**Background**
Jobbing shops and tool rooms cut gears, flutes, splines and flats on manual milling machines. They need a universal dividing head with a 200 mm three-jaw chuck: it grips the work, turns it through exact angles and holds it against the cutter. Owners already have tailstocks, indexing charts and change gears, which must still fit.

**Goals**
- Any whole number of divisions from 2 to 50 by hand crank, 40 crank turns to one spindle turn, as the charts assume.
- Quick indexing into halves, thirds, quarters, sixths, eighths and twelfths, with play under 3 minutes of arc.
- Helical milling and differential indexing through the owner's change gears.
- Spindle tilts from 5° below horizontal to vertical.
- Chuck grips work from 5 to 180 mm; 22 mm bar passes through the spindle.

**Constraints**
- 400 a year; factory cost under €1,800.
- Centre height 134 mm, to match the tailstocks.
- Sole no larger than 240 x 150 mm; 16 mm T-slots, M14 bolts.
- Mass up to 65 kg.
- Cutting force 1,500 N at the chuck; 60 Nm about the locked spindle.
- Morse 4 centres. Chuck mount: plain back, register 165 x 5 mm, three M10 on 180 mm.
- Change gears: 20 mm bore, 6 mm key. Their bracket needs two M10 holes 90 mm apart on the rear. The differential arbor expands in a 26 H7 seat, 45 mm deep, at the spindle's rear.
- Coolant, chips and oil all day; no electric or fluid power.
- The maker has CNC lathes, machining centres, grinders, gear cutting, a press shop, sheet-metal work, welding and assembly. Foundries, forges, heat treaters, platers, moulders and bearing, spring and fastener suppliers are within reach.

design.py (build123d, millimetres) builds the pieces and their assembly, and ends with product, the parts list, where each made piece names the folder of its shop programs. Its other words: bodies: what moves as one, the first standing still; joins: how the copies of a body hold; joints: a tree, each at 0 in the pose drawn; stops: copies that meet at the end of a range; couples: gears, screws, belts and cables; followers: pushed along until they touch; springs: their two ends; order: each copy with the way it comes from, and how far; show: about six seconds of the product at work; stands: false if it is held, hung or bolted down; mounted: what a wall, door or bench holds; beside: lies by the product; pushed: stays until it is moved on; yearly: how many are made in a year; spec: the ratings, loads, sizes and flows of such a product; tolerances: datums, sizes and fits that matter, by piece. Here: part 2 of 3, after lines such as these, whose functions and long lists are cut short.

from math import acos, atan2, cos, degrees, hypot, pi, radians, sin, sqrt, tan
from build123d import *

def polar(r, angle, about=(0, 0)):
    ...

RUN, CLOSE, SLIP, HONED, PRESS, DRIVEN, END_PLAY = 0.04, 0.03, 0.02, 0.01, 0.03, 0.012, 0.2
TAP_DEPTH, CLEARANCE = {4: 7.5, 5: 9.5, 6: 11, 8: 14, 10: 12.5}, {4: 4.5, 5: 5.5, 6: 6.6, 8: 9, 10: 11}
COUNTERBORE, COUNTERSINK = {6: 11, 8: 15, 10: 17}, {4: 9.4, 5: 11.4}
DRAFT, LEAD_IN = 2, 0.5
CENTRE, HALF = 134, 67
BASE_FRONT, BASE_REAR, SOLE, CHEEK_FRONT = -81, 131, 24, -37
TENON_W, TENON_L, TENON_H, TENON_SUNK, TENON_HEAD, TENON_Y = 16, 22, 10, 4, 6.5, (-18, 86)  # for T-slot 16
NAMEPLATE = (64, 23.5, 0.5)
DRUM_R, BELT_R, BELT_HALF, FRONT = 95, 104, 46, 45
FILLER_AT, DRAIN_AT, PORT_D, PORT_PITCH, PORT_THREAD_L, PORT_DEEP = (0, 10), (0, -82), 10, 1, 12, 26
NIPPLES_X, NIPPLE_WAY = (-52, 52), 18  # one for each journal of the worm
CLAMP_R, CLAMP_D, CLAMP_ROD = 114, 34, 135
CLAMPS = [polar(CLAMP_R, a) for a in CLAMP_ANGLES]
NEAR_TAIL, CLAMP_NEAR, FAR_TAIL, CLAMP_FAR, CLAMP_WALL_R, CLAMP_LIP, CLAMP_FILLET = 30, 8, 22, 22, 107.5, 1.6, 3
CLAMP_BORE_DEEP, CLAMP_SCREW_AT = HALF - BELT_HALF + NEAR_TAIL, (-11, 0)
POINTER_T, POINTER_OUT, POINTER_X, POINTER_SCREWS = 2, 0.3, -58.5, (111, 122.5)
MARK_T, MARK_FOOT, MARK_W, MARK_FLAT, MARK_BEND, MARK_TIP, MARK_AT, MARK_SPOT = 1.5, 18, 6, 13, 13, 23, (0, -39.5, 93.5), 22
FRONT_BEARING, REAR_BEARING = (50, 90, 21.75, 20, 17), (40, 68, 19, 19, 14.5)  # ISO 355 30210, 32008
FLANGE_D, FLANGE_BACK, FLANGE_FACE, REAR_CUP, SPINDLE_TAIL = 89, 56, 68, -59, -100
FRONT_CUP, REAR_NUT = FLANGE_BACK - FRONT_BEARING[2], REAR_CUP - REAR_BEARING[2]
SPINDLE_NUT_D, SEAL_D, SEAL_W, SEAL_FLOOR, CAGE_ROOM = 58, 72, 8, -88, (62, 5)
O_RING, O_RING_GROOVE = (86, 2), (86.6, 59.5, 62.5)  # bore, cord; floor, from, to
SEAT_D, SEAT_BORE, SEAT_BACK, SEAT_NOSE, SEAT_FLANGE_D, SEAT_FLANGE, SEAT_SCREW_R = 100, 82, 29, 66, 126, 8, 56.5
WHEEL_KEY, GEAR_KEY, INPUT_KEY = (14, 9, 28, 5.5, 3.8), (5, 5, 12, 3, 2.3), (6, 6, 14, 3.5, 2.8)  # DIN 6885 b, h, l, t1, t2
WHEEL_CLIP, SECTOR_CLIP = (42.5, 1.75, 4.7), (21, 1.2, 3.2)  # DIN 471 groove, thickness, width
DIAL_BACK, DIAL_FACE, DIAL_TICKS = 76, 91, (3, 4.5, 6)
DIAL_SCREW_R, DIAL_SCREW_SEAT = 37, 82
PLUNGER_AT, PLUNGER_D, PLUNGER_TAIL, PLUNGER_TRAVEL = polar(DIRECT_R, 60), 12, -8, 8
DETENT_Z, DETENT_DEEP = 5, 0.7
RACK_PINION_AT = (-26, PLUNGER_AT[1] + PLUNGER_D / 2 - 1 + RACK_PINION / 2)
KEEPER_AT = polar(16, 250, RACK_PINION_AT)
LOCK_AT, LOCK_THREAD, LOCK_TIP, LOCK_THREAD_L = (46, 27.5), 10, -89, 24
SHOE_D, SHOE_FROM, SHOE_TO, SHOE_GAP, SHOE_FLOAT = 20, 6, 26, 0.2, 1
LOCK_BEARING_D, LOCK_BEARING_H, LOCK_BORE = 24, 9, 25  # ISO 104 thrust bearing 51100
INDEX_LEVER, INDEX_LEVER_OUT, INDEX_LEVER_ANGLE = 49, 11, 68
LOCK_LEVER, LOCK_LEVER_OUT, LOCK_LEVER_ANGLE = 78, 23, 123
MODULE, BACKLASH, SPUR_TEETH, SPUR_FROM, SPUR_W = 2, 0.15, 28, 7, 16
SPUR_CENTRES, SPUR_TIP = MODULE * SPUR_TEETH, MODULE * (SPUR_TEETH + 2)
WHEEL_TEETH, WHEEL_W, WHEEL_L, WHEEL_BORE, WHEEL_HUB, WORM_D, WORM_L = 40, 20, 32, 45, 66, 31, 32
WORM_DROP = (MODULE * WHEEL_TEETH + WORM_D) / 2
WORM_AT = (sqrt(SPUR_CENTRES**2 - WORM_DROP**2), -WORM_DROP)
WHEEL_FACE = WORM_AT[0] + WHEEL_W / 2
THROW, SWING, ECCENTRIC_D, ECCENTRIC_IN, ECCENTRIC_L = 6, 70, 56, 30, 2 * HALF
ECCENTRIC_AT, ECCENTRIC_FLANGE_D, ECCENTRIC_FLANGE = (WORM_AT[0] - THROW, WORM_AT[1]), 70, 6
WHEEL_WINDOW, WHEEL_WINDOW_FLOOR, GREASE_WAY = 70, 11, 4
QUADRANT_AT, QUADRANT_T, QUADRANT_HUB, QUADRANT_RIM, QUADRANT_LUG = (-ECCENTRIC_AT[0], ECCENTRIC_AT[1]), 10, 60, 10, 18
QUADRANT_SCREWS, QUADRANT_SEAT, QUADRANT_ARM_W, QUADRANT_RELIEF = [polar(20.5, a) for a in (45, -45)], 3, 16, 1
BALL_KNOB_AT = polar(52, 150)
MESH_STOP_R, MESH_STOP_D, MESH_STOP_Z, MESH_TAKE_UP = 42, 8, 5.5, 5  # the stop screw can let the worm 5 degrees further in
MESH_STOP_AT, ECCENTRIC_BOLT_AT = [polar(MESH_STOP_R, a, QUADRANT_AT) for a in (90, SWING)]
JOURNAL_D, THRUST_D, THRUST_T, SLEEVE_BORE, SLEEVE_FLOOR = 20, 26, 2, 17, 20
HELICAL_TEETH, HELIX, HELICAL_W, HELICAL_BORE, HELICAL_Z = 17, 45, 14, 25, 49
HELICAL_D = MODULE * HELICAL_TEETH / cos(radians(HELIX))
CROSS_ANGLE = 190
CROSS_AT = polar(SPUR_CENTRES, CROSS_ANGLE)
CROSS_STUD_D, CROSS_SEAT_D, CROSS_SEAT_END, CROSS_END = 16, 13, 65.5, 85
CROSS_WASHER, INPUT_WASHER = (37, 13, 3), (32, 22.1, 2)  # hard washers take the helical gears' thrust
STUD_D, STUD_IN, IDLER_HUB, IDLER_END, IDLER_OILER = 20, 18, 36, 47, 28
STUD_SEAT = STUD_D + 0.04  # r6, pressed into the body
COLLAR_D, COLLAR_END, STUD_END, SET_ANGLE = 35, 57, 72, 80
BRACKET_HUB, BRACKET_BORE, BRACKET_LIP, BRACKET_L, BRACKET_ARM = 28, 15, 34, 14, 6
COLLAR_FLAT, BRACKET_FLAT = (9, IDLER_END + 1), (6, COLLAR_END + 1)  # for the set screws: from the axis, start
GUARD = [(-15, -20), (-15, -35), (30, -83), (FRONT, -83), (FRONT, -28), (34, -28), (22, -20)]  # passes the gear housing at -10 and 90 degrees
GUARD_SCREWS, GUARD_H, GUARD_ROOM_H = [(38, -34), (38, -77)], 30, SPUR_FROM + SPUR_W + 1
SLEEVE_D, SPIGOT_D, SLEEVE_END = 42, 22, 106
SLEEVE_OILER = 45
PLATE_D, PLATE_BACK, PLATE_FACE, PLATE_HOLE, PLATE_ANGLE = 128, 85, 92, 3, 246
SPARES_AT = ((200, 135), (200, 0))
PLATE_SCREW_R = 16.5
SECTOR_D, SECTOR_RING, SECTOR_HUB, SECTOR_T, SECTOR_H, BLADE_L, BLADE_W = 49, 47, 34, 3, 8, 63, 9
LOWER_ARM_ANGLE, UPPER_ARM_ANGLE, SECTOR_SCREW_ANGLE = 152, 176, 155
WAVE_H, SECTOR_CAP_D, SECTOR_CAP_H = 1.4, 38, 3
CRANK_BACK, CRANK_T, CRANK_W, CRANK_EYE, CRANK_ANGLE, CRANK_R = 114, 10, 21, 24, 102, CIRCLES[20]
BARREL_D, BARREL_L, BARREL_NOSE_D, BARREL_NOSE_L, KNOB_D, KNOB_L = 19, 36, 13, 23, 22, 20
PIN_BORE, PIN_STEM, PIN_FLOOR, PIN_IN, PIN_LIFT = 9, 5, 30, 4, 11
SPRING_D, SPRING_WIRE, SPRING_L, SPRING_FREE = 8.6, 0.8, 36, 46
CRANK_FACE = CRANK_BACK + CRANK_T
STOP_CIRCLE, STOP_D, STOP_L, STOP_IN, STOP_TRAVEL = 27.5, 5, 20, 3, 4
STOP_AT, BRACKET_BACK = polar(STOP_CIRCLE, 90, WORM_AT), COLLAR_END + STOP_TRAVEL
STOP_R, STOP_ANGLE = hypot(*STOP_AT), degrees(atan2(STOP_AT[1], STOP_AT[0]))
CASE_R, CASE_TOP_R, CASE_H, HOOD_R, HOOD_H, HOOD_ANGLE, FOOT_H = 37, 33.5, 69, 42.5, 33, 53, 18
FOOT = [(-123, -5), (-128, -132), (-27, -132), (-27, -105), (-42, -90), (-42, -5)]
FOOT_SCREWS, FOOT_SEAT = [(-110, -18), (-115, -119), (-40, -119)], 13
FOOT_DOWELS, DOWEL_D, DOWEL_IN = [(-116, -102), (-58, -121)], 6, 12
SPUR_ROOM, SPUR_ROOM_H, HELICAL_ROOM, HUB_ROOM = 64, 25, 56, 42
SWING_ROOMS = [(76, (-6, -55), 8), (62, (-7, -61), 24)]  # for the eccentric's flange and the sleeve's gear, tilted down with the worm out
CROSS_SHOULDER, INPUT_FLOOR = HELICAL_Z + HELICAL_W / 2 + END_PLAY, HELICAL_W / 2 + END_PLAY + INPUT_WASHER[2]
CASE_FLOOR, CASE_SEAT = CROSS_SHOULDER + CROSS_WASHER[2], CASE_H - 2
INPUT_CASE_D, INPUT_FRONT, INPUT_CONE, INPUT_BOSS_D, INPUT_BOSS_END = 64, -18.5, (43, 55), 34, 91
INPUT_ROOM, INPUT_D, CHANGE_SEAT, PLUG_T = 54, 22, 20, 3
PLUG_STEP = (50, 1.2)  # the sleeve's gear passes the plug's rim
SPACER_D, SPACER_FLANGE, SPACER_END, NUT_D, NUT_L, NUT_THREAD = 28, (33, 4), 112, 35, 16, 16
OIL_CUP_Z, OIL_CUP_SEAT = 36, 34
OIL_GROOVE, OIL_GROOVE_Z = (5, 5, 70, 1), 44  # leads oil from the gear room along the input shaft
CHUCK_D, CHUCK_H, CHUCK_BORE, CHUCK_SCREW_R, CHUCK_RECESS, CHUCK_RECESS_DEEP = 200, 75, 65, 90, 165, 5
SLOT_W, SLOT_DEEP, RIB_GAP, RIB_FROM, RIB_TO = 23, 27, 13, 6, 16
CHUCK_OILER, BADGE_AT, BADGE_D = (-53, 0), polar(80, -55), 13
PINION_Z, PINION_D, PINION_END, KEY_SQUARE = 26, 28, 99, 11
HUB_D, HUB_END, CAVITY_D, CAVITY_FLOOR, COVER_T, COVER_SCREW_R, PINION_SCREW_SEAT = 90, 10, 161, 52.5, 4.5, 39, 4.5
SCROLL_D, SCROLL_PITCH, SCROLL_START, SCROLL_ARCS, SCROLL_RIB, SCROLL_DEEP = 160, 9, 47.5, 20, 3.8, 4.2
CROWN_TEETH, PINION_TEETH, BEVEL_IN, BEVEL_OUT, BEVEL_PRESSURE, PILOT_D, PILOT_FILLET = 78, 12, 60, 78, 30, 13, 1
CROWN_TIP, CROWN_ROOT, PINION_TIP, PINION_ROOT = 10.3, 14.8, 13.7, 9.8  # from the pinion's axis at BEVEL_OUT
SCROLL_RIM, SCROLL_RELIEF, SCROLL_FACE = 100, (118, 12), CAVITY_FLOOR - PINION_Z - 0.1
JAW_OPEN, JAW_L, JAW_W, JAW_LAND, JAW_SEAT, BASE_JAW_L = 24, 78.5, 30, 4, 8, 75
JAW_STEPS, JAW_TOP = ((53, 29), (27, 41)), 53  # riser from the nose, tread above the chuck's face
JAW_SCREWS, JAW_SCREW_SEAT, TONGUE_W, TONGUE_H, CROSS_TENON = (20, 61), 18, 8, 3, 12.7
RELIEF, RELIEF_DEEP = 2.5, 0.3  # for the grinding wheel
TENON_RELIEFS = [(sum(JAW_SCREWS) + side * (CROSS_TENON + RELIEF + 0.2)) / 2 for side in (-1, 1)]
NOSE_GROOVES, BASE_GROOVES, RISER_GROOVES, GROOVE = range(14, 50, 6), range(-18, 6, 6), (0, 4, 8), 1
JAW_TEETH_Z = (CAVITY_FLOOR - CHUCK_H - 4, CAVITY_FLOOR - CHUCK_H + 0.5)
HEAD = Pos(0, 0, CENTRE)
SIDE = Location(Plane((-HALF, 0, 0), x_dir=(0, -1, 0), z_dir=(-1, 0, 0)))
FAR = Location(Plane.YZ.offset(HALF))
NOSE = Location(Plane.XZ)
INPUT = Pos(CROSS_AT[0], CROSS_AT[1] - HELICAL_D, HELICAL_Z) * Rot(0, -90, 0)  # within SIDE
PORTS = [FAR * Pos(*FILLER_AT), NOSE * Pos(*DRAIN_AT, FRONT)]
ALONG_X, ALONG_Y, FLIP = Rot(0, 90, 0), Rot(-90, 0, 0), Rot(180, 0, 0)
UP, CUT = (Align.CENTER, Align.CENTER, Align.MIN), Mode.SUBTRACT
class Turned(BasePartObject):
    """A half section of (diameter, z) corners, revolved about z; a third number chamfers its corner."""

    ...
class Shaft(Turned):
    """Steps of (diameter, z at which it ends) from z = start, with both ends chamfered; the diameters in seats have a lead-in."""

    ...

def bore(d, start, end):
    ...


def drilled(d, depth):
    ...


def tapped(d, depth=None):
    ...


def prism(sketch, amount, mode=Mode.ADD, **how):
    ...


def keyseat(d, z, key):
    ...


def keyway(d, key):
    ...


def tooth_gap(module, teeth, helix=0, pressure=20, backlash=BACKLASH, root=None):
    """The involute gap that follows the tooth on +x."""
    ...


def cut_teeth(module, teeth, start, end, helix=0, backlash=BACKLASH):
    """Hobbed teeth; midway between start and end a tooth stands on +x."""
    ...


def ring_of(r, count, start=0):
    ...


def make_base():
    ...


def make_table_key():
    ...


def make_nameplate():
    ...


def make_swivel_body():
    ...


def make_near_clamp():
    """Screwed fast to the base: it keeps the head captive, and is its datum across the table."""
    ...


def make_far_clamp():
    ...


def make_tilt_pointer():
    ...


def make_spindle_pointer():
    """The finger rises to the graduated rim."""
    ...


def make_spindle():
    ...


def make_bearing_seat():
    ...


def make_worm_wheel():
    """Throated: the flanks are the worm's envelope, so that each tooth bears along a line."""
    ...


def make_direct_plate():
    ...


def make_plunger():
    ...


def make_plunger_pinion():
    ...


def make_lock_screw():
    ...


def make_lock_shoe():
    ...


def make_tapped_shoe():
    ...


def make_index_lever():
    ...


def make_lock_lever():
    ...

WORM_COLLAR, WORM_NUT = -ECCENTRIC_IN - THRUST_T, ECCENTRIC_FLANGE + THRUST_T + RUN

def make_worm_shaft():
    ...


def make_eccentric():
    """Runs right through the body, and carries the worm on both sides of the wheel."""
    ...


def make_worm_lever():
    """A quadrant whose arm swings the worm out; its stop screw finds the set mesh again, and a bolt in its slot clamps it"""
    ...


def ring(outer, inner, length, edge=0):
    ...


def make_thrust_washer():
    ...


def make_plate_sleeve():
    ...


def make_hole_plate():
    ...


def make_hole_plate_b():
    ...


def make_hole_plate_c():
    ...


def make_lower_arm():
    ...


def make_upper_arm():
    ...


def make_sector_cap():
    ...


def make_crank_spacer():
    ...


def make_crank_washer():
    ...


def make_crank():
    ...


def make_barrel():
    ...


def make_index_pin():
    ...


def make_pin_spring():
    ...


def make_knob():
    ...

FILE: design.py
# ---------------------------------------------------------------- auxiliary drive
def make_centre_stud():
    with BuildPart() as stud:
        Shaft(-STUD_IN, (STUD_SEAT, 0), (27, SPUR_FROM), (STUD_D - RUN, COLLAR_END - END_PLAY), (BRACKET_BORE - RUN, STUD_END), ends=(1, 0.5))
        with Locations(*[(x, 0, z) for x, z in (COLLAR_FLAT, BRACKET_FLAT)]):
            Box(5, STUD_D, 40, align=(Align.MIN, Align.CENTER, Align.MIN), mode=CUT)
    return stud.part


def make_idler():
    with BuildPart() as idler:
        Shaft(0, (SPUR_TIP, SPUR_W), (IDLER_HUB, IDLER_END - SPUR_FROM - END_PLAY), bore=STUD_D)
        cut_teeth(MODULE, SPUR_TEETH, 0, SPUR_W)
        with Locations(Pos(0, 0, IDLER_OILER) * ALONG_X):
            bore(6, 0, IDLER_HUB)
    return idler.part


def make_mesh_guard():
    """Fills the gap on both sides of the mesh of idler and sleeve, and covers its face; the sleeve can still swing out."""
    with BuildPart() as guard:
        with BuildSketch() as outline:
            Polygon(*GUARD, align=None)
            fillet(outline.vertices(), 3)
        extrude(amount=GUARD_H, dir=(0, 0, 1))
        bore(SPUR_TIP + 2, 0, GUARD_ROOM_H)
        with Locations(ECCENTRIC_AT):
            bore(ECCENTRIC_FLANGE_D + 2, 0, SPUR_FROM)
        with Locations(*[polar(THROW, -a, ECCENTRIC_AT) for a in (0, SWING / 2, SWING)]):
            bore(SPUR_TIP + 2, 0, GUARD_ROOM_H)
            bore(SLEEVE_D + 2, 0, GUARD_H)
        with Locations(*GUARD_SCREWS):
            bore(CLEARANCE[6], 0, GUARD_H)
    return guard.part


def make_collar():
    length = COLLAR_END - IDLER_END
    with BuildPart() as collar:
        Shaft(0, (COLLAR_D, length), bore=STUD_D)
        with Locations(Pos(0, 0, length / 2) * ALONG_X):
            bore(5, 0, COLLAR_D)
    return collar.part


def make_stop_bracket():
    """Slides on the stud until its pin stands in the hole plate, and is set there by its screw."""
    eye, hub = polar(STOP_R, STOP_ANGLE - SET_ANGLE), BRACKET_L - BRACKET_ARM
    with BuildPart() as bracket:
        Cylinder(BRACKET_HUB / 2, hub, align=UP)
        with BuildSketch(Plane.XY.offset(hub)) as arm:
            SlotArc(Edge.make_line((0, 0), eye), 11)
            Circle(BRACKET_LIP / 2)
            fillet(arm.vertices().filter_by(lambda v: v.X < 0 and hypot(v.X, v.Y) < BRACKET_LIP / 2 + 1), 7)
        extrude(amount=BRACKET_ARM, dir=(0, 0, 1))
        Hole(BRACKET_BORE / 2)
        bore(BRACKET_HUB, BRACKET_L - 3, BRACKET_L)
        with Locations(eye):
            Hole((STOP_D - SLIP) / 2)
        with Locations(Pos(0, 0, hub / 2) * ALONG_X):
            bore(5, 0, BRACKET_HUB)
    return bracket.part


def housing_casting(back):
    """The outside as cast, down to z = back."""
    slope = tan(radians(DRAFT))
    with BuildPart() as drum:
        with Locations(CROSS_AT):
            Turned((0, -4), (2 * CASE_R, -4), (2 * CASE_TOP_R, CASE_H), (0, CASE_H))
        fillet(drum.edges().group_by(Axis.Z)[-1], 5)
    with BuildPart() as hood:
        with BuildSketch(Plane.XY.offset(-4)) as fan:
            Polygon((0, 0), polar(99, HOOD_ANGLE), polar(99, 120), polar(99, CROSS_ANGLE), align=None)
            Circle(HOOD_R + 0.5, mode=Mode.INTERSECT)
            fillet(fan.vertices(), 6)
        extrude(amount=HOOD_H + 4, taper=DRAFT)
        fillet(hood.edges().group_by(Axis.Z)[-1], 3)
        add(drum.part)
        fillet(hood.edges(Select.NEW).filter_by(lambda e: e.center().Z > 0), 2.5)
    with BuildPart() as case:
        with BuildSketch(Plane.XY.offset(INPUT_CONE[0])):
            with BuildLine():
                shoulders = [polar(INPUT_CASE_D / 2, side * (90 - DRAFT)) for side in (1, -1)]
                ThreePointArc(shoulders[0], (INPUT_CASE_D / 2, 0), shoulders[1])
                Polyline(shoulders[0], polar(60, 180 - DRAFT, shoulders[0]), polar(60, 180 + DRAFT, shoulders[1]), shoulders[1])
            make_face()
        extrude(amount=INPUT_CONE[0] - INPUT_FRONT + 5, dir=(0, 0, -1))
        Turned((0, INPUT_CONE[0]), (INPUT_CASE_D - 1, INPUT_CONE[0]), (INPUT_BOSS_D, INPUT_CONE[1], 4), (INPUT_BOSS_D, INPUT_BOSS_END - back), (0, INPUT_BOSS_END - 1.5 * back))
        split(bisect_by=Plane((INPUT_ROOM / 2, 0, INPUT_FRONT), z_dir=(-slope, 0, 1)))
    with BuildPart() as casting:
        with BuildSketch(Plane.XY.offset(-4)) as foot:
            Polygon(*FOOT, align=None)
            fillet(foot.vertices(), 12)
        extrude(amount=FOOT_H + 4, taper=DRAFT)
        fillet(casting.edges().group_by(Axis.Z)[-1], 3)
        add(INPUT * case.part)
        add(hood.part)
        split(bisect_by=Plane.XY.offset(back))
        for seam in ((-85, -27, 58), (-71, -91, FOOT_H)):
            fillet(casting.edges().sort_by_distance(seam)[0], 2.5)
    return casting.part


def make_gear_housing():
    with BuildPart() as housing:
        add(housing_casting(0))
        bore(2 * DRUM_R + 4, 0, 1)
        bore(SPUR_ROOM, 0, SPUR_ROOM_H)
        bore(HUB_ROOM, 0, HOOD_H + 4)
        for d, at, deep in SWING_ROOMS:
            with Locations(at):
                bore(d, 0, deep)
        with Locations(CROSS_AT):
            bore(SPUR_ROOM, 0, SPUR_ROOM_H)
            bore(HELICAL_ROOM, 0, CASE_FLOOR)
            Hole(CROSS_SEAT_D / 2)
            bore(25, CASE_SEAT, CASE_H)
        with Locations(INPUT):
            bore(INPUT_ROOM, INPUT_FRONT - 20, INPUT_FLOOR)
            bore(INPUT_D, 0, INPUT_BOSS_END)
        with Locations(*FOOT_SCREWS):
            bore(CLEARANCE[8], 0, FOOT_H)
            bore(COUNTERBORE[8], FOOT_SEAT, FOOT_H)
        with Locations(*FOOT_DOWELS):
            bore(DOWEL_D + SLIP, 0, FOOT_H)
        with Locations(Pos(*CROSS_AT, OIL_CUP_Z) * ALONG_Y):
            bore(6, 0, CASE_R)
            bore(10, OIL_CUP_SEAT, CASE_R)
    return housing.part


def make_cross_stud():
    with BuildPart() as stud:
        Shaft(2, (24, SPUR_FROM), (CROSS_STUD_D - RUN, CROSS_SHOULDER), (CROSS_SEAT_D - SLIP, CROSS_SEAT_END), (12, CROSS_END), ends=(0.5, 1.2))
        Turned((0, CROSS_END), (3.5, CROSS_END), (0, CROSS_END - 3), mode=CUT)
        with Locations((12, 0), (-12, 0)):  # spanner flats
            Box(5, 24, SPUR_FROM, align=UP, mode=CUT)
    return stud.part


def make_cross_gear():
    with BuildPart() as gear:
        Shaft(SPUR_FROM, (SPUR_TIP, SPUR_FROM + SPUR_W), (32, OIL_CUP_Z - 3), (27, OIL_CUP_Z + 3), (32, HELICAL_Z - HELICAL_W / 2),
              (HELICAL_BORE - SLIP, HELICAL_Z + HELICAL_W / 2), bore=CROSS_STUD_D)
        with Locations(Pos(0, 0, OIL_CUP_Z) * ALONG_X):  # the groove under the oil cup feeds the journal
            bore(GREASE_WAY, 0, 16)
        cut_teeth(MODULE, SPUR_TEETH, SPUR_FROM, SPUR_FROM + SPUR_W)
        keyseat(HELICAL_BORE, HELICAL_Z, GEAR_KEY)
    return gear.part


def helical_blank():
    with BuildPart() as blank:
        Shaft(-HELICAL_W / 2, (HELICAL_D + 2 * MODULE, HELICAL_W / 2), bore=HELICAL_BORE)
    return blank.part


def make_helical_gear():
    with BuildPart() as gear:
        add(helical_blank())
        cut_teeth(MODULE, HELICAL_TEETH, -HELICAL_W / 2 - 1, HELICAL_W / 2 + 1, HELIX)
        keyway(HELICAL_BORE, GEAR_KEY)
    return gear.part


INPUT_SHOULDER = INPUT_BOSS_END + 0.1
INPUT_KEY_Z = INPUT_BOSS_END + 9


def make_input_shaft():
    with BuildPart() as shaft:
        Shaft(-HELICAL_W / 2 - 3, (31, -HELICAL_W / 2), (HELICAL_BORE - SLIP, HELICAL_W / 2), (INPUT_D - RUN, INPUT_SHOULDER),
              (CHANGE_SEAT - SLIP, SPACER_END - 2), (13, SPACER_END + 1), (NUT_THREAD, SPACER_END + NUT_L), ends=(0.5, 1.5), seats=[HELICAL_BORE, INPUT_D, CHANGE_SEAT])
        keyseat(HELICAL_BORE, 0, GEAR_KEY)
        keyseat(INPUT_D, OIL_GROOVE_Z, OIL_GROOVE)
        keyseat(CHANGE_SEAT, INPUT_KEY_Z, INPUT_KEY)  # takes change gears with a 20 mm keyed bore
    return shaft.part


def make_input_spacer():
    with BuildPart() as spacer:
        Shaft(0, SPACER_FLANGE, (SPACER_D, SPACER_END - INPUT_SHOULDER), bore=CHANGE_SEAT, ends=(0.3, 0.3))
        keyway(CHANGE_SEAT, INPUT_KEY)
    return spacer.part


def make_knurled_nut():
    return ring(NUT_D, NUT_THREAD, NUT_L, 1.5)  # knurled, drawn plain


def make_housing_plug():
    with BuildPart() as plug:
        Shaft(0, PLUG_STEP, (INPUT_ROOM - 2 * RUN, PLUG_T))
    return plug.part


# ---------------------------------------------------------------- chuck
PINION_PLACES = [Rot(0, 0, a) * Pos(0, 0, PINION_Z) * ALONG_X for a in (180, 300, 60)]


def make_chuck_body():
    with BuildPart() as body:
        Turned((CHUCK_BORE, HUB_END), (HUB_D - CLOSE, HUB_END), (HUB_D - CLOSE, CAVITY_FLOOR), (CAVITY_D, CAVITY_FLOOR), (CAVITY_D, CHUCK_RECESS_DEEP),
               (CHUCK_RECESS, CHUCK_RECESS_DEEP), (CHUCK_RECESS, 0), (CHUCK_D, 0, 0.8), (CHUCK_D, CHUCK_H, 1), (CHUCK_BORE, CHUCK_H, 0.5))
        with BuildSketch(*[Rot(0, 0, a) * Pos(0, 0, CHUCK_H) * Location(Plane.YZ) for a in (0, 120, 240)]):
            for width, top, bottom in ((SLOT_W, 0, RIB_FROM), (RIB_GAP, RIB_FROM, RIB_TO), (SLOT_W, RIB_TO, SLOT_DEEP)):
                with Locations((0, -(top + bottom) / 2)):
                    Rectangle(width, bottom - top)
        extrude(amount=CHUCK_D, mode=CUT)
        with Locations(*PINION_PLACES):
            bore(PINION_D, BEVEL_IN, CHUCK_D)
            bore(PILOT_D, 0, BEVEL_IN)
        with PolarLocations(CHUCK_SCREW_R, 3, 90):
            Hole(CLEARANCE[10] / 2)
        with PolarLocations(CHUCK_SCREW_R, 3, 60):
            bore(6, 0, PINION_Z)
            bore(COUNTERBORE[6], 0, PINION_SCREW_SEAT)
        with Locations(*[Pos(*at, HUB_END) * FLIP for at in ring_of(COVER_SCREW_R, 3)]):
            tapped(5)
        with Locations((*CHUCK_OILER, CHUCK_H)):
            drilled(8, 10)
            bore(4, -SLOT_DEEP, 0)
        with Locations((*BADGE_AT, CHUCK_H)):
            bore(BADGE_D, -1, 0)
    return body.part


def scroll_spiral():
    """The rib's centre line: six tangent arcs a turn."""
    step = SCROLL_PITCH / 6
    with BuildLine() as spiral:
        for k in range(SCROLL_ARCS):
            CenterArc(polar(step, 60 * k + 120), SCROLL_START + step * (k + 0.5), 60 * k, 60)
    return spiral.wire()


def scroll_blank():
    back, slope = PILOT_D / 2 + 0.1, CROWN_TIP / BEVEL_OUT / 2
    with BuildPart() as blank:
        Turned((HUB_D, back), (SCROLL_RIM, back), (SCROLL_D, SCROLL_D * slope), (SCROLL_D, SCROLL_FACE), (HUB_D, SCROLL_FACE))
    return blank.part


def make_scroll():
    """The origin is the apex of the bevel teeth."""
    with BuildPart() as gap:
        with BuildSketch(Plane.YZ):
            Polygon((0, 0), polar(8, 270 - BEVEL_PRESSURE), polar(8, 270 + BEVEL_PRESSURE), align=None)
        extrude(amount=SCROLL_D, dir=(BEVEL_OUT, 0, CROWN_ROOT))
        split(bisect_by=Plane.YZ.offset(BEVEL_IN - 5))
    with BuildPart() as scroll:
        add(scroll_blank())
        Shaft(0, SCROLL_RELIEF, bore=SCROLL_RIM, ends=(0, 0), mode=CUT)
        with PolarLocations(0, CROWN_TEETH):
            add(gap.part, mode=CUT)
        with BuildSketch(Plane.XY.offset(SCROLL_FACE)):
            Circle(SCROLL_D)
            SlotArc(scroll_spiral(), SCROLL_RIB, mode=CUT)
        extrude(amount=-SCROLL_DEEP, mode=CUT)
    return scroll.part


def pinion_blank():
    journal, small = PINION_D - RUN, 2 * PINION_TIP * BEVEL_IN / BEVEL_OUT
    with BuildPart() as blank:
        Shaft(CHUCK_BORE / 2 + 2, (PILOT_D - RUN, BEVEL_IN), (18, BEVEL_OUT + 3), (journal, CHUCK_SCREW_R - 3.1), (22, CHUCK_SCREW_R + 3.1),
              (journal, PINION_END), ends=(0.5, 1.5))
        Turned((0, BEVEL_IN), (small, BEVEL_IN), (2 * PINION_TIP, BEVEL_OUT), (0, BEVEL_OUT))
        fillet(blank.edges().sort_by_distance((0, PILOT_D / 2, BEVEL_IN))[0], PILOT_FILLET)
    return blank.part


def make_chuck_pinion():
    """The origin is the apex of the bevel teeth."""
    gap = tooth_gap(MODULE, PINION_TEETH, pressure=BEVEL_PRESSURE, root=PINION_ROOT).moved(Pos(0, 0, BEVEL_OUT))
    cutter = loft([scale(gap, BEVEL_IN / BEVEL_OUT, about=(0, 0, 0)), gap])
    with BuildPart() as pinion:
        add(pinion_blank())
        with PolarLocations(0, PINION_TEETH):
            add(cutter, mode=CUT)
        with Locations((0, 0, PINION_END)):
            drilled(KEY_SQUARE + 0.5, 15)
            Box(KEY_SQUARE, KEY_SQUARE, 24, mode=CUT)
    return pinion.part


def make_chuck_cover():
    with BuildPart() as cover:
        Shaft(0, (CAVITY_D - 0.6, COVER_T), bore=CHUCK_BORE, ends=(0, 0))
        with Locations(*[(*at, COVER_T) for at in ring_of(COVER_SCREW_R, 3)]):
            CounterSinkHole(CLEARANCE[5] / 2, COUNTERSINK[5] / 2, counter_sink_angle=90)
    return cover.part


def jaw_outline(nose, length, width, heel):
    side = [(nose, JAW_LAND / 2), (nose + 0.8 * (width - JAW_LAND) / 2, width / 2), (length - heel, width / 2), (length, width / 2 - heel)]
    return [(x, -y) for x, y in side] + side[::-1]


def base_jaw(number):
    """The teeth of each jaw lie a third of a pitch further out than those of the one before."""
    aside, rib = SCROLL_PITCH / 2 / pi, SCROLL_RIB + 0.1
    first = SCROLL_START - JAW_OPEN + SCROLL_PITCH * ((number - 1) / 3 - 3)
    with BuildPart() as jaw:
        with BuildSketch(Plane.XY.offset(JAW_TEETH_Z[0])):
            Polygon(*jaw_outline(0.5, BASE_JAW_L, SLOT_W - RUN, 0.5), align=None)
        extrude(amount=JAW_SEAT + TONGUE_H - JAW_TEETH_Z[0])
        with BuildSketch(Plane.YZ):  # guide grooves and tongue
            with Locations((RIB_GAP / 2 - 0.5, -RIB_TO - SLIP)):
                Rectangle(SLOT_W, RIB_TO - RIB_FROM + RUN, align=Align.MIN)
            with Locations(((TONGUE_W - SLIP) / 2, JAW_SEAT)):
                Rectangle(SLOT_W, TONGUE_H, align=Align.MIN)
            mirror(about=Plane.YZ)
        extrude(amount=BASE_JAW_L, both=True, mode=CUT)
        with Locations((sum(JAW_SCREWS) / 2, 0, JAW_SEAT - TONGUE_H - 1)):
            Box(CROSS_TENON, JAW_W, 10, align=UP, mode=CUT)
        with BuildSketch(Plane.XY.offset(JAW_TEETH_Z[0])):  # crescent teeth suit every radius of the scroll
            Rectangle(3 * BASE_JAW_L, JAW_W)
            for x in [first + k * SCROLL_PITCH for k in range(7, -1, -1)]:
                with Locations((x + SCROLL_PITCH - rib / 2 - HUB_D / 2, aside)):
                    Circle(HUB_D / 2, mode=CUT)
                with Locations((x + rib / 2 - SCROLL_D / 2, aside)):
                    Circle(SCROLL_D / 2)
        extrude(amount=JAW_TEETH_Z[1] - JAW_TEETH_Z[0], mode=CUT)
        with Locations(*[(0.5, 0, z) for z in BASE_GROOVES]):
            Box(2 * GROOVE, JAW_W, GROOVE, align=UP, mode=CUT)
        with Locations(*[(x, 0, JAW_SEAT) for x in JAW_SCREWS]):
            Box(12, JAW_W, TONGUE_H, align=UP, mode=CUT)
            tapped(10)
    return jaw.part


def make_base_jaw_a():
    return base_jaw(1)


def make_base_jaw_b():
    return base_jaw(2)


def make_base_jaw_c():
    return base_jaw(3)


def make_top_jaw():
    with BuildPart() as jaw:
        with BuildSketch(Plane.XY.offset(JAW_SEAT)):
            Polygon(*jaw_outline(0, JAW_L, JAW_W, 6), align=None)
        extrude(amount=JAW_TOP - JAW_SEAT)
        with Locations((sum(JAW_SCREWS) / 2, 0, JAW_SEAT - TONGUE_H)):
            Box(CROSS_TENON - SLIP, JAW_W, TONGUE_H, align=UP)
            Box(2 * JAW_L, TONGUE_W, 2 * TONGUE_H + 1, align=UP, mode=CUT)
        with Locations(*[(x, 0, JAW_SEAT) for x in TENON_RELIEFS]):
            Box(RELIEF, JAW_W, RELIEF_DEEP, align=UP, mode=CUT)
        with Locations((-JAW_OPEN, 0)):
            for riser, tread in JAW_STEPS:
                d = 2 * (JAW_OPEN + riser)
                Shaft(tread, (300, JAW_TOP), bore=d, ends=(0, 0), mode=CUT)
                for z in RISER_GROOVES:
                    Shaft(tread + z, (300, tread + z + GROOVE), bore=d - 2 * GROOVE, ends=(0, 0), mode=CUT)
        with Locations(*[(0, 0, z) for z in NOSE_GROOVES]):
            Box(2 * GROOVE, JAW_W, GROOVE, align=UP, mode=CUT)
        with Locations(*[(x, 0) for x in JAW_SCREWS]):
            Hole(CLEARANCE[10] / 2)
            bore(COUNTERBORE[10], JAW_SCREW_SEAT, JAW_TOP)
    return jaw.part


# ---------------------------------------------------------------- standard parts
def hexagon(across, start, amount, mode=Mode.ADD, turn=0):
    with BuildSketch(Plane.XY.offset(start)) as sketch:
        RegularPolygon(across / 2, 6, major_radius=False, rotation=turn)
    prism(sketch, amount, mode)


def cap_screw(d, length):
    across, key = {6: (10, 5), 8: (13, 6), 10: (16, 8)}[d]
    with BuildPart() as screw:
        Shaft(-length, (d, 0), (across, d), ends=(0.5, d / 10))
        hexagon(key, d, -0.55 * d, CUT)
    return screw.part


def button_screw(d, length):
    across, key = {4: (7.6, 2.5), 6: (10.5, 4)}[d]
    with BuildPart() as screw:
        Shaft(-length, (d, 0), (across, 0.55 * d), ends=(0.4, 0))
        fillet(screw.edges().sort_by(Axis.Z)[-1], 0.45 * d)
        hexagon(key, 0.55 * d, -0.38 * d, CUT)
    return screw.part


def sunk_screw(d, length):
    with BuildPart() as screw:
        Turned((0, -length), (d, -length, 0.4), (d, -0.62 * d), (2.24 * d, 0), (0, 0))
        hexagon(d / 2 + 0.5, 0, -0.44 * d, CUT)
    return screw.part


def set_screw(d, length):
    with BuildPart() as screw:
        Shaft(-length, (d, 0), ends=(d / 10, 0))
        hexagon(d / 2, 0, -0.4 * length, CUT)
    return screw.part


def hex_bolt():
    with BuildPart() as bolt:
        Shaft(-25, (8, 0), ends=(0.6, 0))
        hexagon(13, 0, 5.3)
    return bolt.part


def hex_nut(d, across, height):
    with BuildPart() as nut:
        Shaft(0, (1.16 * across, height), bore=d, ends=(d / 10, d / 10))
        hexagon(across, 0, height, Mode.INTERSECT)
    return nut.part


def worm_nut():
    with BuildPart() as nut:
        Shaft(0, (26.5, 1), (32, 10), bore=JOURNAL_D, ends=(0, 0.5))
        with PolarLocations(16, 4):
            Box(4.5, 4, 10, align=UP, mode=CUT)
    return nut.part


def spindle_nut():
    """Turned by a face spanner, and locked from the same face."""
    width = REAR_NUT - SPINDLE_TAIL
    with BuildPart() as nut:
        Shaft(0, (52, 1), (SPINDLE_NUT_D, width), bore=REAR_BEARING[0], ends=(0, 1))
        with PolarLocations(24, 2):
            bore(4.3, width - 6, width)
    return nut.part


def taper_bearing(d, outer, total, cone_w, cup_w):
    """Cup, and cone with its rollers as one ring"""
    small, large = outer - 3 - 0.55 * cup_w, outer - 3
    with BuildPart() as cup:
        Turned((small, 0), (outer, 0, 1), (outer, cup_w), (large, cup_w))
    with BuildPart() as cone:
        Turned((d, total - cone_w), (d + 9, total - cone_w), (d + 9, 2), (small + 1.05, 2), (large - 0.05, cup_w), (d + 14, cup_w + 1), (d + 14, total), (d, total, 1))
    return cup.part, cone.part


def parallel_key(key):
    with BuildPart() as part:
        with BuildSketch():
            SlotOverall(key[2], key[0])
        extrude(amount=key[1])
    return part.part


def circlip(groove, thick, wide):
    with BuildPart() as clip:
        add(ring(groove + 2 * wide, groove, thick))
        with Locations((0, -groove / 2)):
            Box(4, groove, 3 * thick, mode=CUT)
    return clip.part


def wave_washer():
    wave = (WAVE_H - 0.3) / 2
    rims = [Edge.make_spline([(*polar(r, a), wave + wave * cos(radians(3 * a))) for a in range(0, 360, 10)], periodic=True) for r in (11.5, 13.8)]
    with BuildPart() as washer:
        extrude(Face.make_surface_from_curves(*rims), amount=0.3, dir=(0, 0, 1))
    return washer.part


def ball_plunger():
    with BuildPart() as body:
        Shaft(-18, (8, 0))
        bore(4.6, -11, 0)
        hexagon(4, -18, 3.2, CUT)
    with BuildPart() as ball:
        with Locations((0, 0, -0.75)):
            Sphere(2.25)
    return body.part, ball.part


def ball_oiler(d):
    with BuildPart() as oiler:
        Shaft(-d, (d + 0.02, 0), ends=(0.5, 0.3))  # r6; a thin shell, drawn solid
        bore(d / 2, -1, 0)
        with Locations((0, 0, -d / 4)):
            Sphere(d / 4 - 0.1)
    return oiler.part


def oil_cup():
    with BuildPart() as cup:
        Shaft(-5, (6, 0), (7, 7), (11, 12), (13, 14), ends=(0.5, 1))
        hexagon(8, 0, 3)
        bore(3, -5, 11)
    return cup.part


def grease_nipple():
    with BuildPart() as nipple:
        Shaft(-5.5, (6, 0), ends=(0.6, 0))
        hexagon(9, 0, 12.5, turn=30)
        with Locations(Pos(0, 0, 8) * ALONG_X):
            Turned((0, 0), (6, 0), (6, 4.5), (4.9, 5.9), (4.9, 7.3), (6.5, 8.3), (6.5, 9.4), (3.2, 12), (2, 12), (2, 11.5), (0, 11.5))
            with Locations((0, 0, 11.1)):
                Sphere(0.9)
        bore(2.5, -5.5, 8)
    return nipple.part


def thrust_bearing():
    """Housing washer, balls in their cage, and shaft washer."""
    ball, track = 4.762, (LOCK_THREAD + LOCK_BEARING_D) / 2

    def washer(inner, outer):
        with BuildPart() as race:
            Shaft(0, (outer, (LOCK_BEARING_H - 0.55 * ball) / 2), bore=inner, ends=(0, 0))
            fillet(race.edges().group_by(Axis.Z)[0].filter_by(GeomType.CIRCLE), 0.3)
            with Locations((0, 0, LOCK_BEARING_H / 2 + 0.02 * ball - SLIP)):
                Torus(track / 2, 0.52 * ball, mode=CUT)
        return race.part

    with BuildPart() as balls:
        Shaft(-0.175 * ball, (track + 1.16 * ball, 0.175 * ball), bore=track - 1.16 * ball, ends=(0, 0))
        with PolarLocations(track / 2, 10):
            Sphere(ball / 2)
    return washer(LOCK_THREAD + 1, LOCK_BEARING_D), Pos(0, 0, LOCK_BEARING_H / 2) * balls.part, Pos(0, 0, LOCK_BEARING_H) * FLIP * washer(LOCK_THREAD, LOCK_BEARING_D - 0.2)


def screw_plug():
    with BuildPart() as plug:
        Shaft(-8, (PORT_D, 0), ends=(0.6, 0))
        hexagon(5, 0, -4, CUT)
    return plug.part


def shaft_seal():
    """The open side faces +z."""
    d, outer = SPINDLE_NUT_D, SEAL_D
    with BuildPart() as seal:
        Turned((d + 3.5, 0), (outer, 0, 0.5), (outer, SEAL_W, 0.5), (outer - 4, SEAL_W), (outer - 4, 2.2), (d + 5.5, 2.2), (d + 5.5, 7.6), (d + 3.5, 7.6),
               (d - 0.3, 5.8), (d + 3.5, 2.2))
    return seal.part


def ball_knob():
    with BuildPart() as knob:
        with Locations((0, 0, 10)):
            Sphere(12.5)
        split(bisect_by=Plane.XY)
        bore(6, 0, 12)
    return knob.part


def meshed(turn, toward):
    """The turn of a spur gear that lies in direction toward from an equal one with that turn."""
    return 2 * toward + 180 + 180 / SPUR_TEETH - turn


# Places in the product
sole = Pos(0, 0, TENON_H - TENON_SUNK)
head = sole * HEAD
side, far, nose = head * SIDE, head * FAR, head * NOSE
chuck = nose * Pos(0, 0, DIAL_FACE)
jaws = [chuck * Rot(0, 0, a) * Pos(JAW_OPEN, 0, CHUCK_H) for a in (0, 120, 240)]
worm = side * Pos(*WORM_AT)
crank, plate = worm * Rot(0, 0, CRANK_ANGLE), worm * Rot(0, 0, PLATE_ANGLE)
handle = crank * Pos(CRANK_R, 0, CRANK_FACE)
upper_arm = worm * Pos(0, 0, PLATE_FACE) * Rot(0, 0, UPPER_ARM_ANGLE)
stud = side * Rot(0, 0, SET_ANGLE)
idler_turn = meshed(PLATE_ANGLE, degrees(atan2(WORM_DROP, -WORM_AT[0]))) - 2 * 360 / SPUR_TEETH
cross_turn = meshed(idler_turn, CROSS_ANGLE)
cross = side * Pos(*CROSS_AT) * Rot(0, 0, cross_turn)
drive = side * INPUT * Rot(0, 0, 90 + 180 / HELICAL_TEETH + (cross_turn + 90))
rack_pinion = far * Pos(*RACK_PINION_AT) * Rot(0, 0, INDEX_LEVER_ANGLE)
lock = far * Pos(*LOCK_AT) * Rot(0, 0, LOCK_LEVER_ANGLE)
levers = [rack_pinion * Pos(0, 0, INDEX_LEVER_OUT), lock * Pos(0, 0, LOCK_LEVER_OUT)]
detent = far * Pos(-DETENT_Z, PLUNGER_AT[1], PLUNGER_AT[0] + PLUNGER_D / 2 - DETENT_DEEP + 1.5 - HALF) * FLIP
near_clamps = [side * Pos(x, y, BELT_HALF - HALF) * Rot(0, 0, degrees(atan2(-y, -x))) for x, y in CLAMPS]
far_clamps = [far * Pos(-x, y, BELT_HALF - HALF) * Rot(0, 0, degrees(atan2(-y, x))) for x, y in CLAMPS]
tenons = [sole * Pos(0, y, TENON_SUNK) * FLIP for y in TENON_Y]
quadrant = far * Pos(*QUADRANT_AT)
mesh_screw = quadrant * Pos(0, MESH_STOP_R, MESH_STOP_Z) * Rot(0, -90, 0)
lock_bearing = lock * Pos(0, 0, SHOE_TO - HALF)

if __name__ == "__main__":
    front_cup, front_cone = taper_bearing(*FRONT_BEARING)
    rear_cup, rear_cone = taper_bearing(*REAR_BEARING)
    detent_body, detent_ball = ball_plunger()
    housing_washer, thrust_balls, shaft_washer = thrust_bearing()
    helical, top_jaw, pinion = make_helical_gear(), make_top_jaw(), make_chuck_pinion()
    assembly = Compound(children=[
        sole * make_base(),  # Base-1
        *[at * make_table_key() for at in tenons],  # Table key
        *[at * Pos(0, 0, TENON_H - TENON_HEAD) * cap_screw(6, 12) for at in tenons],  # Table key screw
        side * Pos(-BASE_FRONT - NAMEPLATE[0] / 2, SOLE / 2 - CENTRE) * make_nameplate(),  # Nameplate-1
        head * make_swivel_body(),  # Swivel body-1
        *[at * make_near_clamp() for at in near_clamps],  # Near clamp
        *[at * Pos(*CLAMP_SCREW_AT, NEAR_TAIL - 2 * BELT_HALF) * FLIP * cap_screw(6, 40) for at in near_clamps],  # Near clamp screw
        *[at * make_far_clamp() for at in far_clamps],  # Far clamp
        *[at * Pos(0, 0, CLAMP_NEAR) * Shaft(-CLAMP_ROD, (10, 0)) for at in near_clamps],  # Clamp rod
        *[at * Pos(0, 0, CLAMP_FAR) * ring(20, 10.5, 2) for at in far_clamps],  # Clamp washer
        *[at * Pos(0, 0, CLAMP_FAR + 2) * hex_nut(10, 16, 8.4) for at in far_clamps],  # Clamp nut
        head * Pos(POINTER_T - HALF - POINTER_OUT, 0, 0) * make_tilt_pointer(),  # Tilt pointer-1
        *[head * Pos(POINTER_X, y, POINTER_T) * button_screw(4, 8) for y in POINTER_SCREWS],  # Tilt pointer screw
        head * Pos(MARK_AT) * Rot(0, 0, -90) * make_spindle_pointer(),  # Spindle pointer-1
        head * Pos(MARK_AT) * Pos(0, 0, MARK_T) * cap_screw(6, 10),  # Spindle pointer screw-1
        nose * make_spindle(),  # Spindle-1
        nose * make_bearing_seat(),  # Bearing seat-1
        *[nose * Pos(*at, FRONT + SEAT_FLANGE) * cap_screw(6, 16) for at in ring_of(SEAT_SCREW_R, 4, 45)],  # Seat screw
        nose * Pos(0, 0, FRONT_CUP) * front_cup,  # Front bearing cup-1
        nose * Pos(0, 0, FRONT_CUP) * front_cone,  # Front bearing cone-1
        nose * Pos(0, 0, REAR_CUP) * FLIP * rear_cup,  # Rear bearing cup-1
        nose * Pos(0, 0, REAR_CUP) * FLIP * rear_cone,  # Rear bearing cone-1
        nose * Pos(0, 0, REAR_NUT) * FLIP * spindle_nut(),  # Spindle nut-1
        nose * Pos(0, 0, SEAL_FLOOR - SEAL_W) * shaft_seal(),  # Rear seal-1
        nose * Pos(0, 0, sum(O_RING_GROOVE[1:]) / 2) * Torus(sum(O_RING) / 2, O_RING[1] / 2),  # Front seal-1
        *[head * at * screw_plug() for at in PORTS],  # Screw plug
        *[nose * Pos(x, -WORM_DROP, FRONT) * Rot(0, 0, a) * grease_nipple() for x, a in zip(NIPPLES_X, (180, 0))],  # Grease nipple
        nose * Pos(0, 0, WORM_AT[0]) * make_worm_wheel(),  # Worm wheel-1
        nose * Pos(WHEEL_BORE / 2 - WHEEL_KEY[3], 0, WHEEL_FACE - WHEEL_L / 2) * ALONG_X * parallel_key(WHEEL_KEY),  # Wheel key-1
        nose * Pos(0, 0, WHEEL_FACE - WHEEL_L) * FLIP * circlip(*WHEEL_CLIP),  # Wheel circlip-1
        nose * make_direct_plate(),  # Direct index plate-1
        *[nose * Pos(*at, DIAL_SCREW_SEAT) * cap_screw(8, 25) for at in ring_of(DIAL_SCREW_R, 3)],  # Direct plate screw
        nose * Pos(*PLUNGER_AT) * make_plunger(),  # Plunger-1
        rack_pinion * make_plunger_pinion(),  # Plunger pinion-1
        far * Pos(*KEEPER_AT) * ring(18, 6.4, 1.6),  # Keeper washer-1
        far * Pos(*KEEPER_AT, 1.6) * cap_screw(6, 10),  # Keeper screw-1
        detent * detent_body,  # Detent body-1
        detent * detent_ball,  # Detent ball-1
        lock * make_lock_screw(),  # Lock screw-1
        lock_bearing * housing_washer,  # Lock bearing housing washer-1
        lock_bearing * thrust_balls,  # Lock bearing balls-1
        lock_bearing * shaft_washer,  # Lock bearing shaft washer-1
        far * Pos(*LOCK_AT, -HALF) * make_lock_shoe(),  # Lock shoe-1
        far * Pos(*LOCK_AT, -HALF) * Rot(0, 180, 0) * make_tapped_shoe(),  # Tapped lock shoe-1
        levers[0] * ALONG_X * make_index_lever(),  # Index lever-1
        levers[1] * ALONG_X * make_lock_lever(),  # Lock lever-1
        *[at * ALONG_Y * Pos(0, 0, -8) * ring(3, 1.8, 16) for at in levers],  # Lever pin
        side * Pos(*ECCENTRIC_AT) * make_eccentric(),  # Eccentric bush-1
        quadrant * make_worm_lever(),  # Worm lever-1
        *[quadrant * Pos(*at, QUADRANT_SEAT) * cap_screw(6, 12) for at in QUADRANT_SCREWS],  # Worm lever screw

        quadrant * Pos(*BALL_KNOB_AT, QUADRANT_T + 9) * set_screw(6, 16),  # Ball knob stud-1
        quadrant * Pos(*BALL_KNOB_AT, QUADRANT_T) * ball_knob(),  # Ball knob-1
        mesh_screw * Pos(0, 0, MESH_STOP_D / 2 + 25) * set_screw(5, 25),  # Mesh stop screw-1
        mesh_screw * Pos(0, 0, QUADRANT_LUG) * hex_nut(5, 8, 4.7),  # Mesh stop nut-1
        far * Pos(*ECCENTRIC_BOLT_AT, QUADRANT_T) * ring(16, 8.4, 1.6),  # Eccentric washer-1
        far * Pos(*ECCENTRIC_BOLT_AT, QUADRANT_T + 1.6) * hex_bolt(),  # Eccentric bolt-1
        far * Pos(*MESH_STOP_AT, -15) * ring(MESH_STOP_D, 0, 24, 0.8),  # Mesh stop pin-1
        crank * make_worm_shaft(),  # Worm shaft-1
        *[crank * Pos(0, 0, z) * make_thrust_washer() for z in (WORM_COLLAR, WORM_NUT - THRUST_T)],  # Thrust washer
        crank * Pos(0, 0, WORM_NUT) * worm_nut(),  # Worm nut-1
        plate * make_plate_sleeve(),  # Plate sleeve-1
        plate * Pos(SLEEVE_D / 2, 0, SLEEVE_OILER) * ALONG_X * ball_oiler(6),  # Sleeve oiler-1
        plate * Pos(0, 0, PLATE_BACK) * make_hole_plate(),  # Hole plate-1
        Pos(*SPARES_AT[0]) * make_hole_plate_b(),  # Hole plate B-1
        Pos(*SPARES_AT[1]) * make_hole_plate_c(),  # Hole plate C-1
        *[plate * Pos(*at, PLATE_FACE - 0.22) * sunk_screw(4, 12) for at in ring_of(PLATE_SCREW_R, 3)],  # Hole plate screw
        worm * Pos(0, 0, PLATE_FACE) * Rot(0, 0, LOWER_ARM_ANGLE) * make_lower_arm(),  # Lower sector arm-1
        upper_arm * make_upper_arm(),  # Upper sector arm-1
        upper_arm * Rot(0, 0, SECTOR_SCREW_ANGLE) * Pos((SECTOR_HUB - RUN) / 2 + 6, 0, (SECTOR_T + SECTOR_H) / 2) * ALONG_X * set_screw(3, 6),  # Sector screw-1
        plate * Pos(0, 0, PLATE_FACE + SECTOR_H) * wave_washer(),  # Wave spring washer-1
        plate * Pos(0, 0, PLATE_FACE + SECTOR_H) * make_sector_cap(),  # Sector cap-1
        plate * Pos(0, 0, PLATE_FACE + SECTOR_H + SECTOR_CAP_H) * circlip(*SECTOR_CLIP),  # Sector circlip-1
        crank * Pos(0, 0, SLEEVE_END + 0.1) * make_crank_spacer(),  # Crank spacer-1
        crank * Pos(0, 0, CRANK_BACK) * make_crank(),  # Crank-1
        crank * Pos(0, 0, CRANK_FACE) * make_crank_washer(),  # Crank washer-1
        crank * Pos(0, 0, CRANK_FACE + 3) * cap_screw(6, 12),  # Crank screw-1
        handle * make_barrel(),  # Handle barrel-1
        handle * Pos(0, -(BARREL_NOSE_D - SLIP) / 2 - 5, -CRANK_T / 2) * ALONG_Y * FLIP * set_screw(4, 5),  # Barrel screw-1
        handle * make_index_pin(),  # Index pin-1
        handle * Pos(0, 0, PIN_FLOOR - SPRING_L) * make_pin_spring(),  # Pin spring-1
        handle * Pos(0, 0, BARREL_L) * make_knob(),  # Knob-1
        handle * Pos(-10, 0, BARREL_L + KNOB_L / 2) * ALONG_X * ring(2, 1.2, 20),  # Knob pin-1
        stud * make_centre_stud(),  # Centre stud-1
        side * Pos(0, 0, SPUR_FROM) * Rot(0, 0, idler_turn) * make_idler(),  # Idler gear-1
        side * Rot(0, 0, idler_turn) * Pos(IDLER_HUB / 2, 0, SPUR_FROM + IDLER_OILER) * ALONG_X * ball_oiler(6),  # Idler oiler-1
        side * make_mesh_guard(),  # Mesh guard-1
        *[side * Pos(*at, GUARD_H) * cap_screw(6, 40) for at in GUARD_SCREWS],  # Mesh guard screw
        stud * Pos(0, 0, IDLER_END) * make_collar(),  # Collar-1
        stud * Pos(COLLAR_FLAT[0] + 8, 0, (IDLER_END + COLLAR_END) / 2) * ALONG_X * set_screw(5, 8),  # Collar screw-1
        stud * Pos(0, 0, BRACKET_BACK) * make_stop_bracket(),  # Stop bracket-1
        stud * Pos(BRACKET_FLAT[0] + 8, 0, BRACKET_BACK + (BRACKET_L - BRACKET_ARM) / 2) * ALONG_X * set_screw(5, 8),  # Bracket screw-1
        side * Pos(*STOP_AT, PLATE_BACK + STOP_IN - STOP_L) * ring(STOP_D, 0, STOP_L, 0.5),  # Plate stop pin-1
        side * make_gear_housing(),  # Gear housing-1
        *[side * Pos(*at, FOOT_SEAT) * cap_screw(8, 25) for at in FOOT_SCREWS],  # Housing screw
        *[side * Pos(*at, -DOWEL_IN) * ring(DOWEL_D, 0, 2 * DOWEL_IN, 0.6) for at in FOOT_DOWELS],  # Housing dowel
        side * Pos(*CROSS_AT, OIL_CUP_Z) * ALONG_Y * Pos(0, 0, OIL_CUP_SEAT) * oil_cup(),  # Oil cup-1
        side * Pos(*CROSS_AT) * make_cross_stud(),  # Cross stud-1
        side * Pos(*CROSS_AT, CROSS_SHOULDER) * ring(*CROSS_WASHER),  # Cross thrust washer-1
        side * Pos(*CROSS_AT, CASE_SEAT) * ring(24, 13, 2.5),  # Cross stud washer-1
        side * Pos(*CROSS_AT, CASE_SEAT + 2.5) * hex_nut(12, 18, 10.8),  # Cross stud nut-1
        cross * make_cross_gear(),  # Cross gear-1
        *[at * helical for at in (cross * Pos(0, 0, HELICAL_Z), drive)],  # Helical gear
        *[at * Pos(HELICAL_BORE / 2 - GEAR_KEY[3], 0, 0) * ALONG_X * parallel_key(GEAR_KEY) for at in (cross * Pos(0, 0, HELICAL_Z), drive)],  # Gear key
        drive * make_input_shaft(),  # Input shaft-1
        drive * Pos(0, 0, HELICAL_W / 2) * ring(*INPUT_WASHER),  # Input thrust washer-1
        drive * Pos(CHANGE_SEAT / 2 - INPUT_KEY[3], 0, INPUT_KEY_Z) * ALONG_X * parallel_key(INPUT_KEY),  # Input key-1
        drive * Pos(0, 0, INPUT_SHOULDER) * make_input_spacer(),  # Input spacer-1
        drive * Pos(0, 0, SPACER_END) * make_knurled_nut(),  # Knurled nut-1
        side * INPUT * Pos(0, 0, INPUT_FRONT) * make_housing_plug(),  # Housing plug-1
        chuck * make_chuck_body(),  # Chuck body-1
        *[chuck * Pos(*at, CHUCK_H) * cap_screw(10, 90) for at in ring_of(CHUCK_SCREW_R, 3, 90)],  # Chuck screw
        chuck * Pos(*CHUCK_OILER, CHUCK_H) * ball_oiler(8),  # Chuck oiler-1
        chuck * Pos(0, 0, PINION_Z) * make_scroll(),  # Scroll-1
        *[chuck * at * Rot(0, 0, 360 / PINION_TEETH) * pinion for at in PINION_PLACES],  # Chuck pinion
        *[chuck * Pos(*at, PINION_SCREW_SEAT) * FLIP * button_screw(6, 10) for at in ring_of(CHUCK_SCREW_R, 3, 60)],  # Pinion screw
        chuck * Pos(0, 0, HUB_END) * FLIP * make_chuck_cover(),  # Chuck cover-1
        *[chuck * Pos(*at, HUB_END - COVER_T + 0.1) * FLIP * sunk_screw(5, 12) for at in ring_of(COVER_SCREW_R, 3)],  # Cover screw
        jaws[0] * make_base_jaw_a(),  # Base jaw A-1
        jaws[1] * make_base_jaw_b(),  # Base jaw B-1
        jaws[2] * make_base_jaw_c(),  # Base jaw C-1
        *[at * top_jaw for at in jaws],  # Top jaw
        *[at * Pos(x, 0, JAW_SCREW_SEAT) * cap_screw(10, 20) for at in jaws for x in JAW_SCREWS],  # Jaw screw
    ])


# ---------------------------------------------------------------- product
IRON, C45, ALLOY, CASE, FREE_CUT = "cast iron", "steel C45", "alloy steel 42CrMo4", "case-hardening steel 16MnCr5", "free-cutting steel 11SMnPb30"
BRIGHT, GROUND, BLACK = "bright steel", "ground steel", "blackened steel"
LEFT, RIGHT, FORWARD, BACK, ABOVE, BELOW = [-1, 0, 0], [1, 0, 0], [0, -1, 0], [0, 1, 0], [0, 0, 1], [0, 0, -1]
MADE = {  # 42CrMo4 is bought quenched and tempered to 30 HRC
    (IRON, GROUND): ["Base", "Bearing seat", "Direct index plate", "Eccentric bush", "Chuck body", "Chuck cover"],
    (IRON, "#4d4a4a paint"): ["Gear housing"],
    ("ductile iron GJS-600", GROUND): ["Swivel body"],
    (ALLOY, GROUND): ["Spindle", "Scroll"],
    (ALLOY, BRIGHT): ["Plunger pinion", "Near clamp", "Far clamp", "Cross stud"],
    ("nitriding steel 31CrMoV9", GROUND): ["Worm shaft"],
    (CASE, GROUND): ["Base jaw A", "Base jaw B", "Base jaw C", "Top jaw", "Plunger", "Index pin"],
    (CASE, BLACK): ["Chuck pinion"],
    (C45, BRIGHT): ["Table key", "Plate sleeve", "Hole plate", "Hole plate B", "Hole plate C", "Centre stud", "Idler gear", "Cross gear", "Helical gear",
                    "Input shaft"],
    (C45, BLACK): ["Worm lever"],
    (C45, "satin chrome"): ["Crank"],
    (FREE_CUT, BRIGHT): ["Sector cap", "Input spacer", "Housing plug"],
    (FREE_CUT, BLACK): ["Lock screw", "Index lever", "Lock lever", "Crank spacer", "Crank washer", "Handle barrel", "Knob", "Collar", "Stop bracket",
                        "Knurled nut"],
    ("bronze CuAl10", "bronze"): ["Worm wheel"],
    ("bronze CuSn12", "bronze"): ["Thrust washer"],
    ("brass C360", "brass"): ["Lock shoe", "Tapped lock shoe", "Lower sector arm", "Upper sector arm"],
    ("brass C260", "brass"): ["Tilt pointer"],
    ("stainless steel 304", BRIGHT): ["Spindle pointer"],
    ("aluminium 5052-H32", "aluminium"): ["Nameplate"],
    ("aluminium 6082-T6", "aluminium"): ["Mesh guard"],
    ("spring steel", "spring steel"): ["Pin spring"],
}
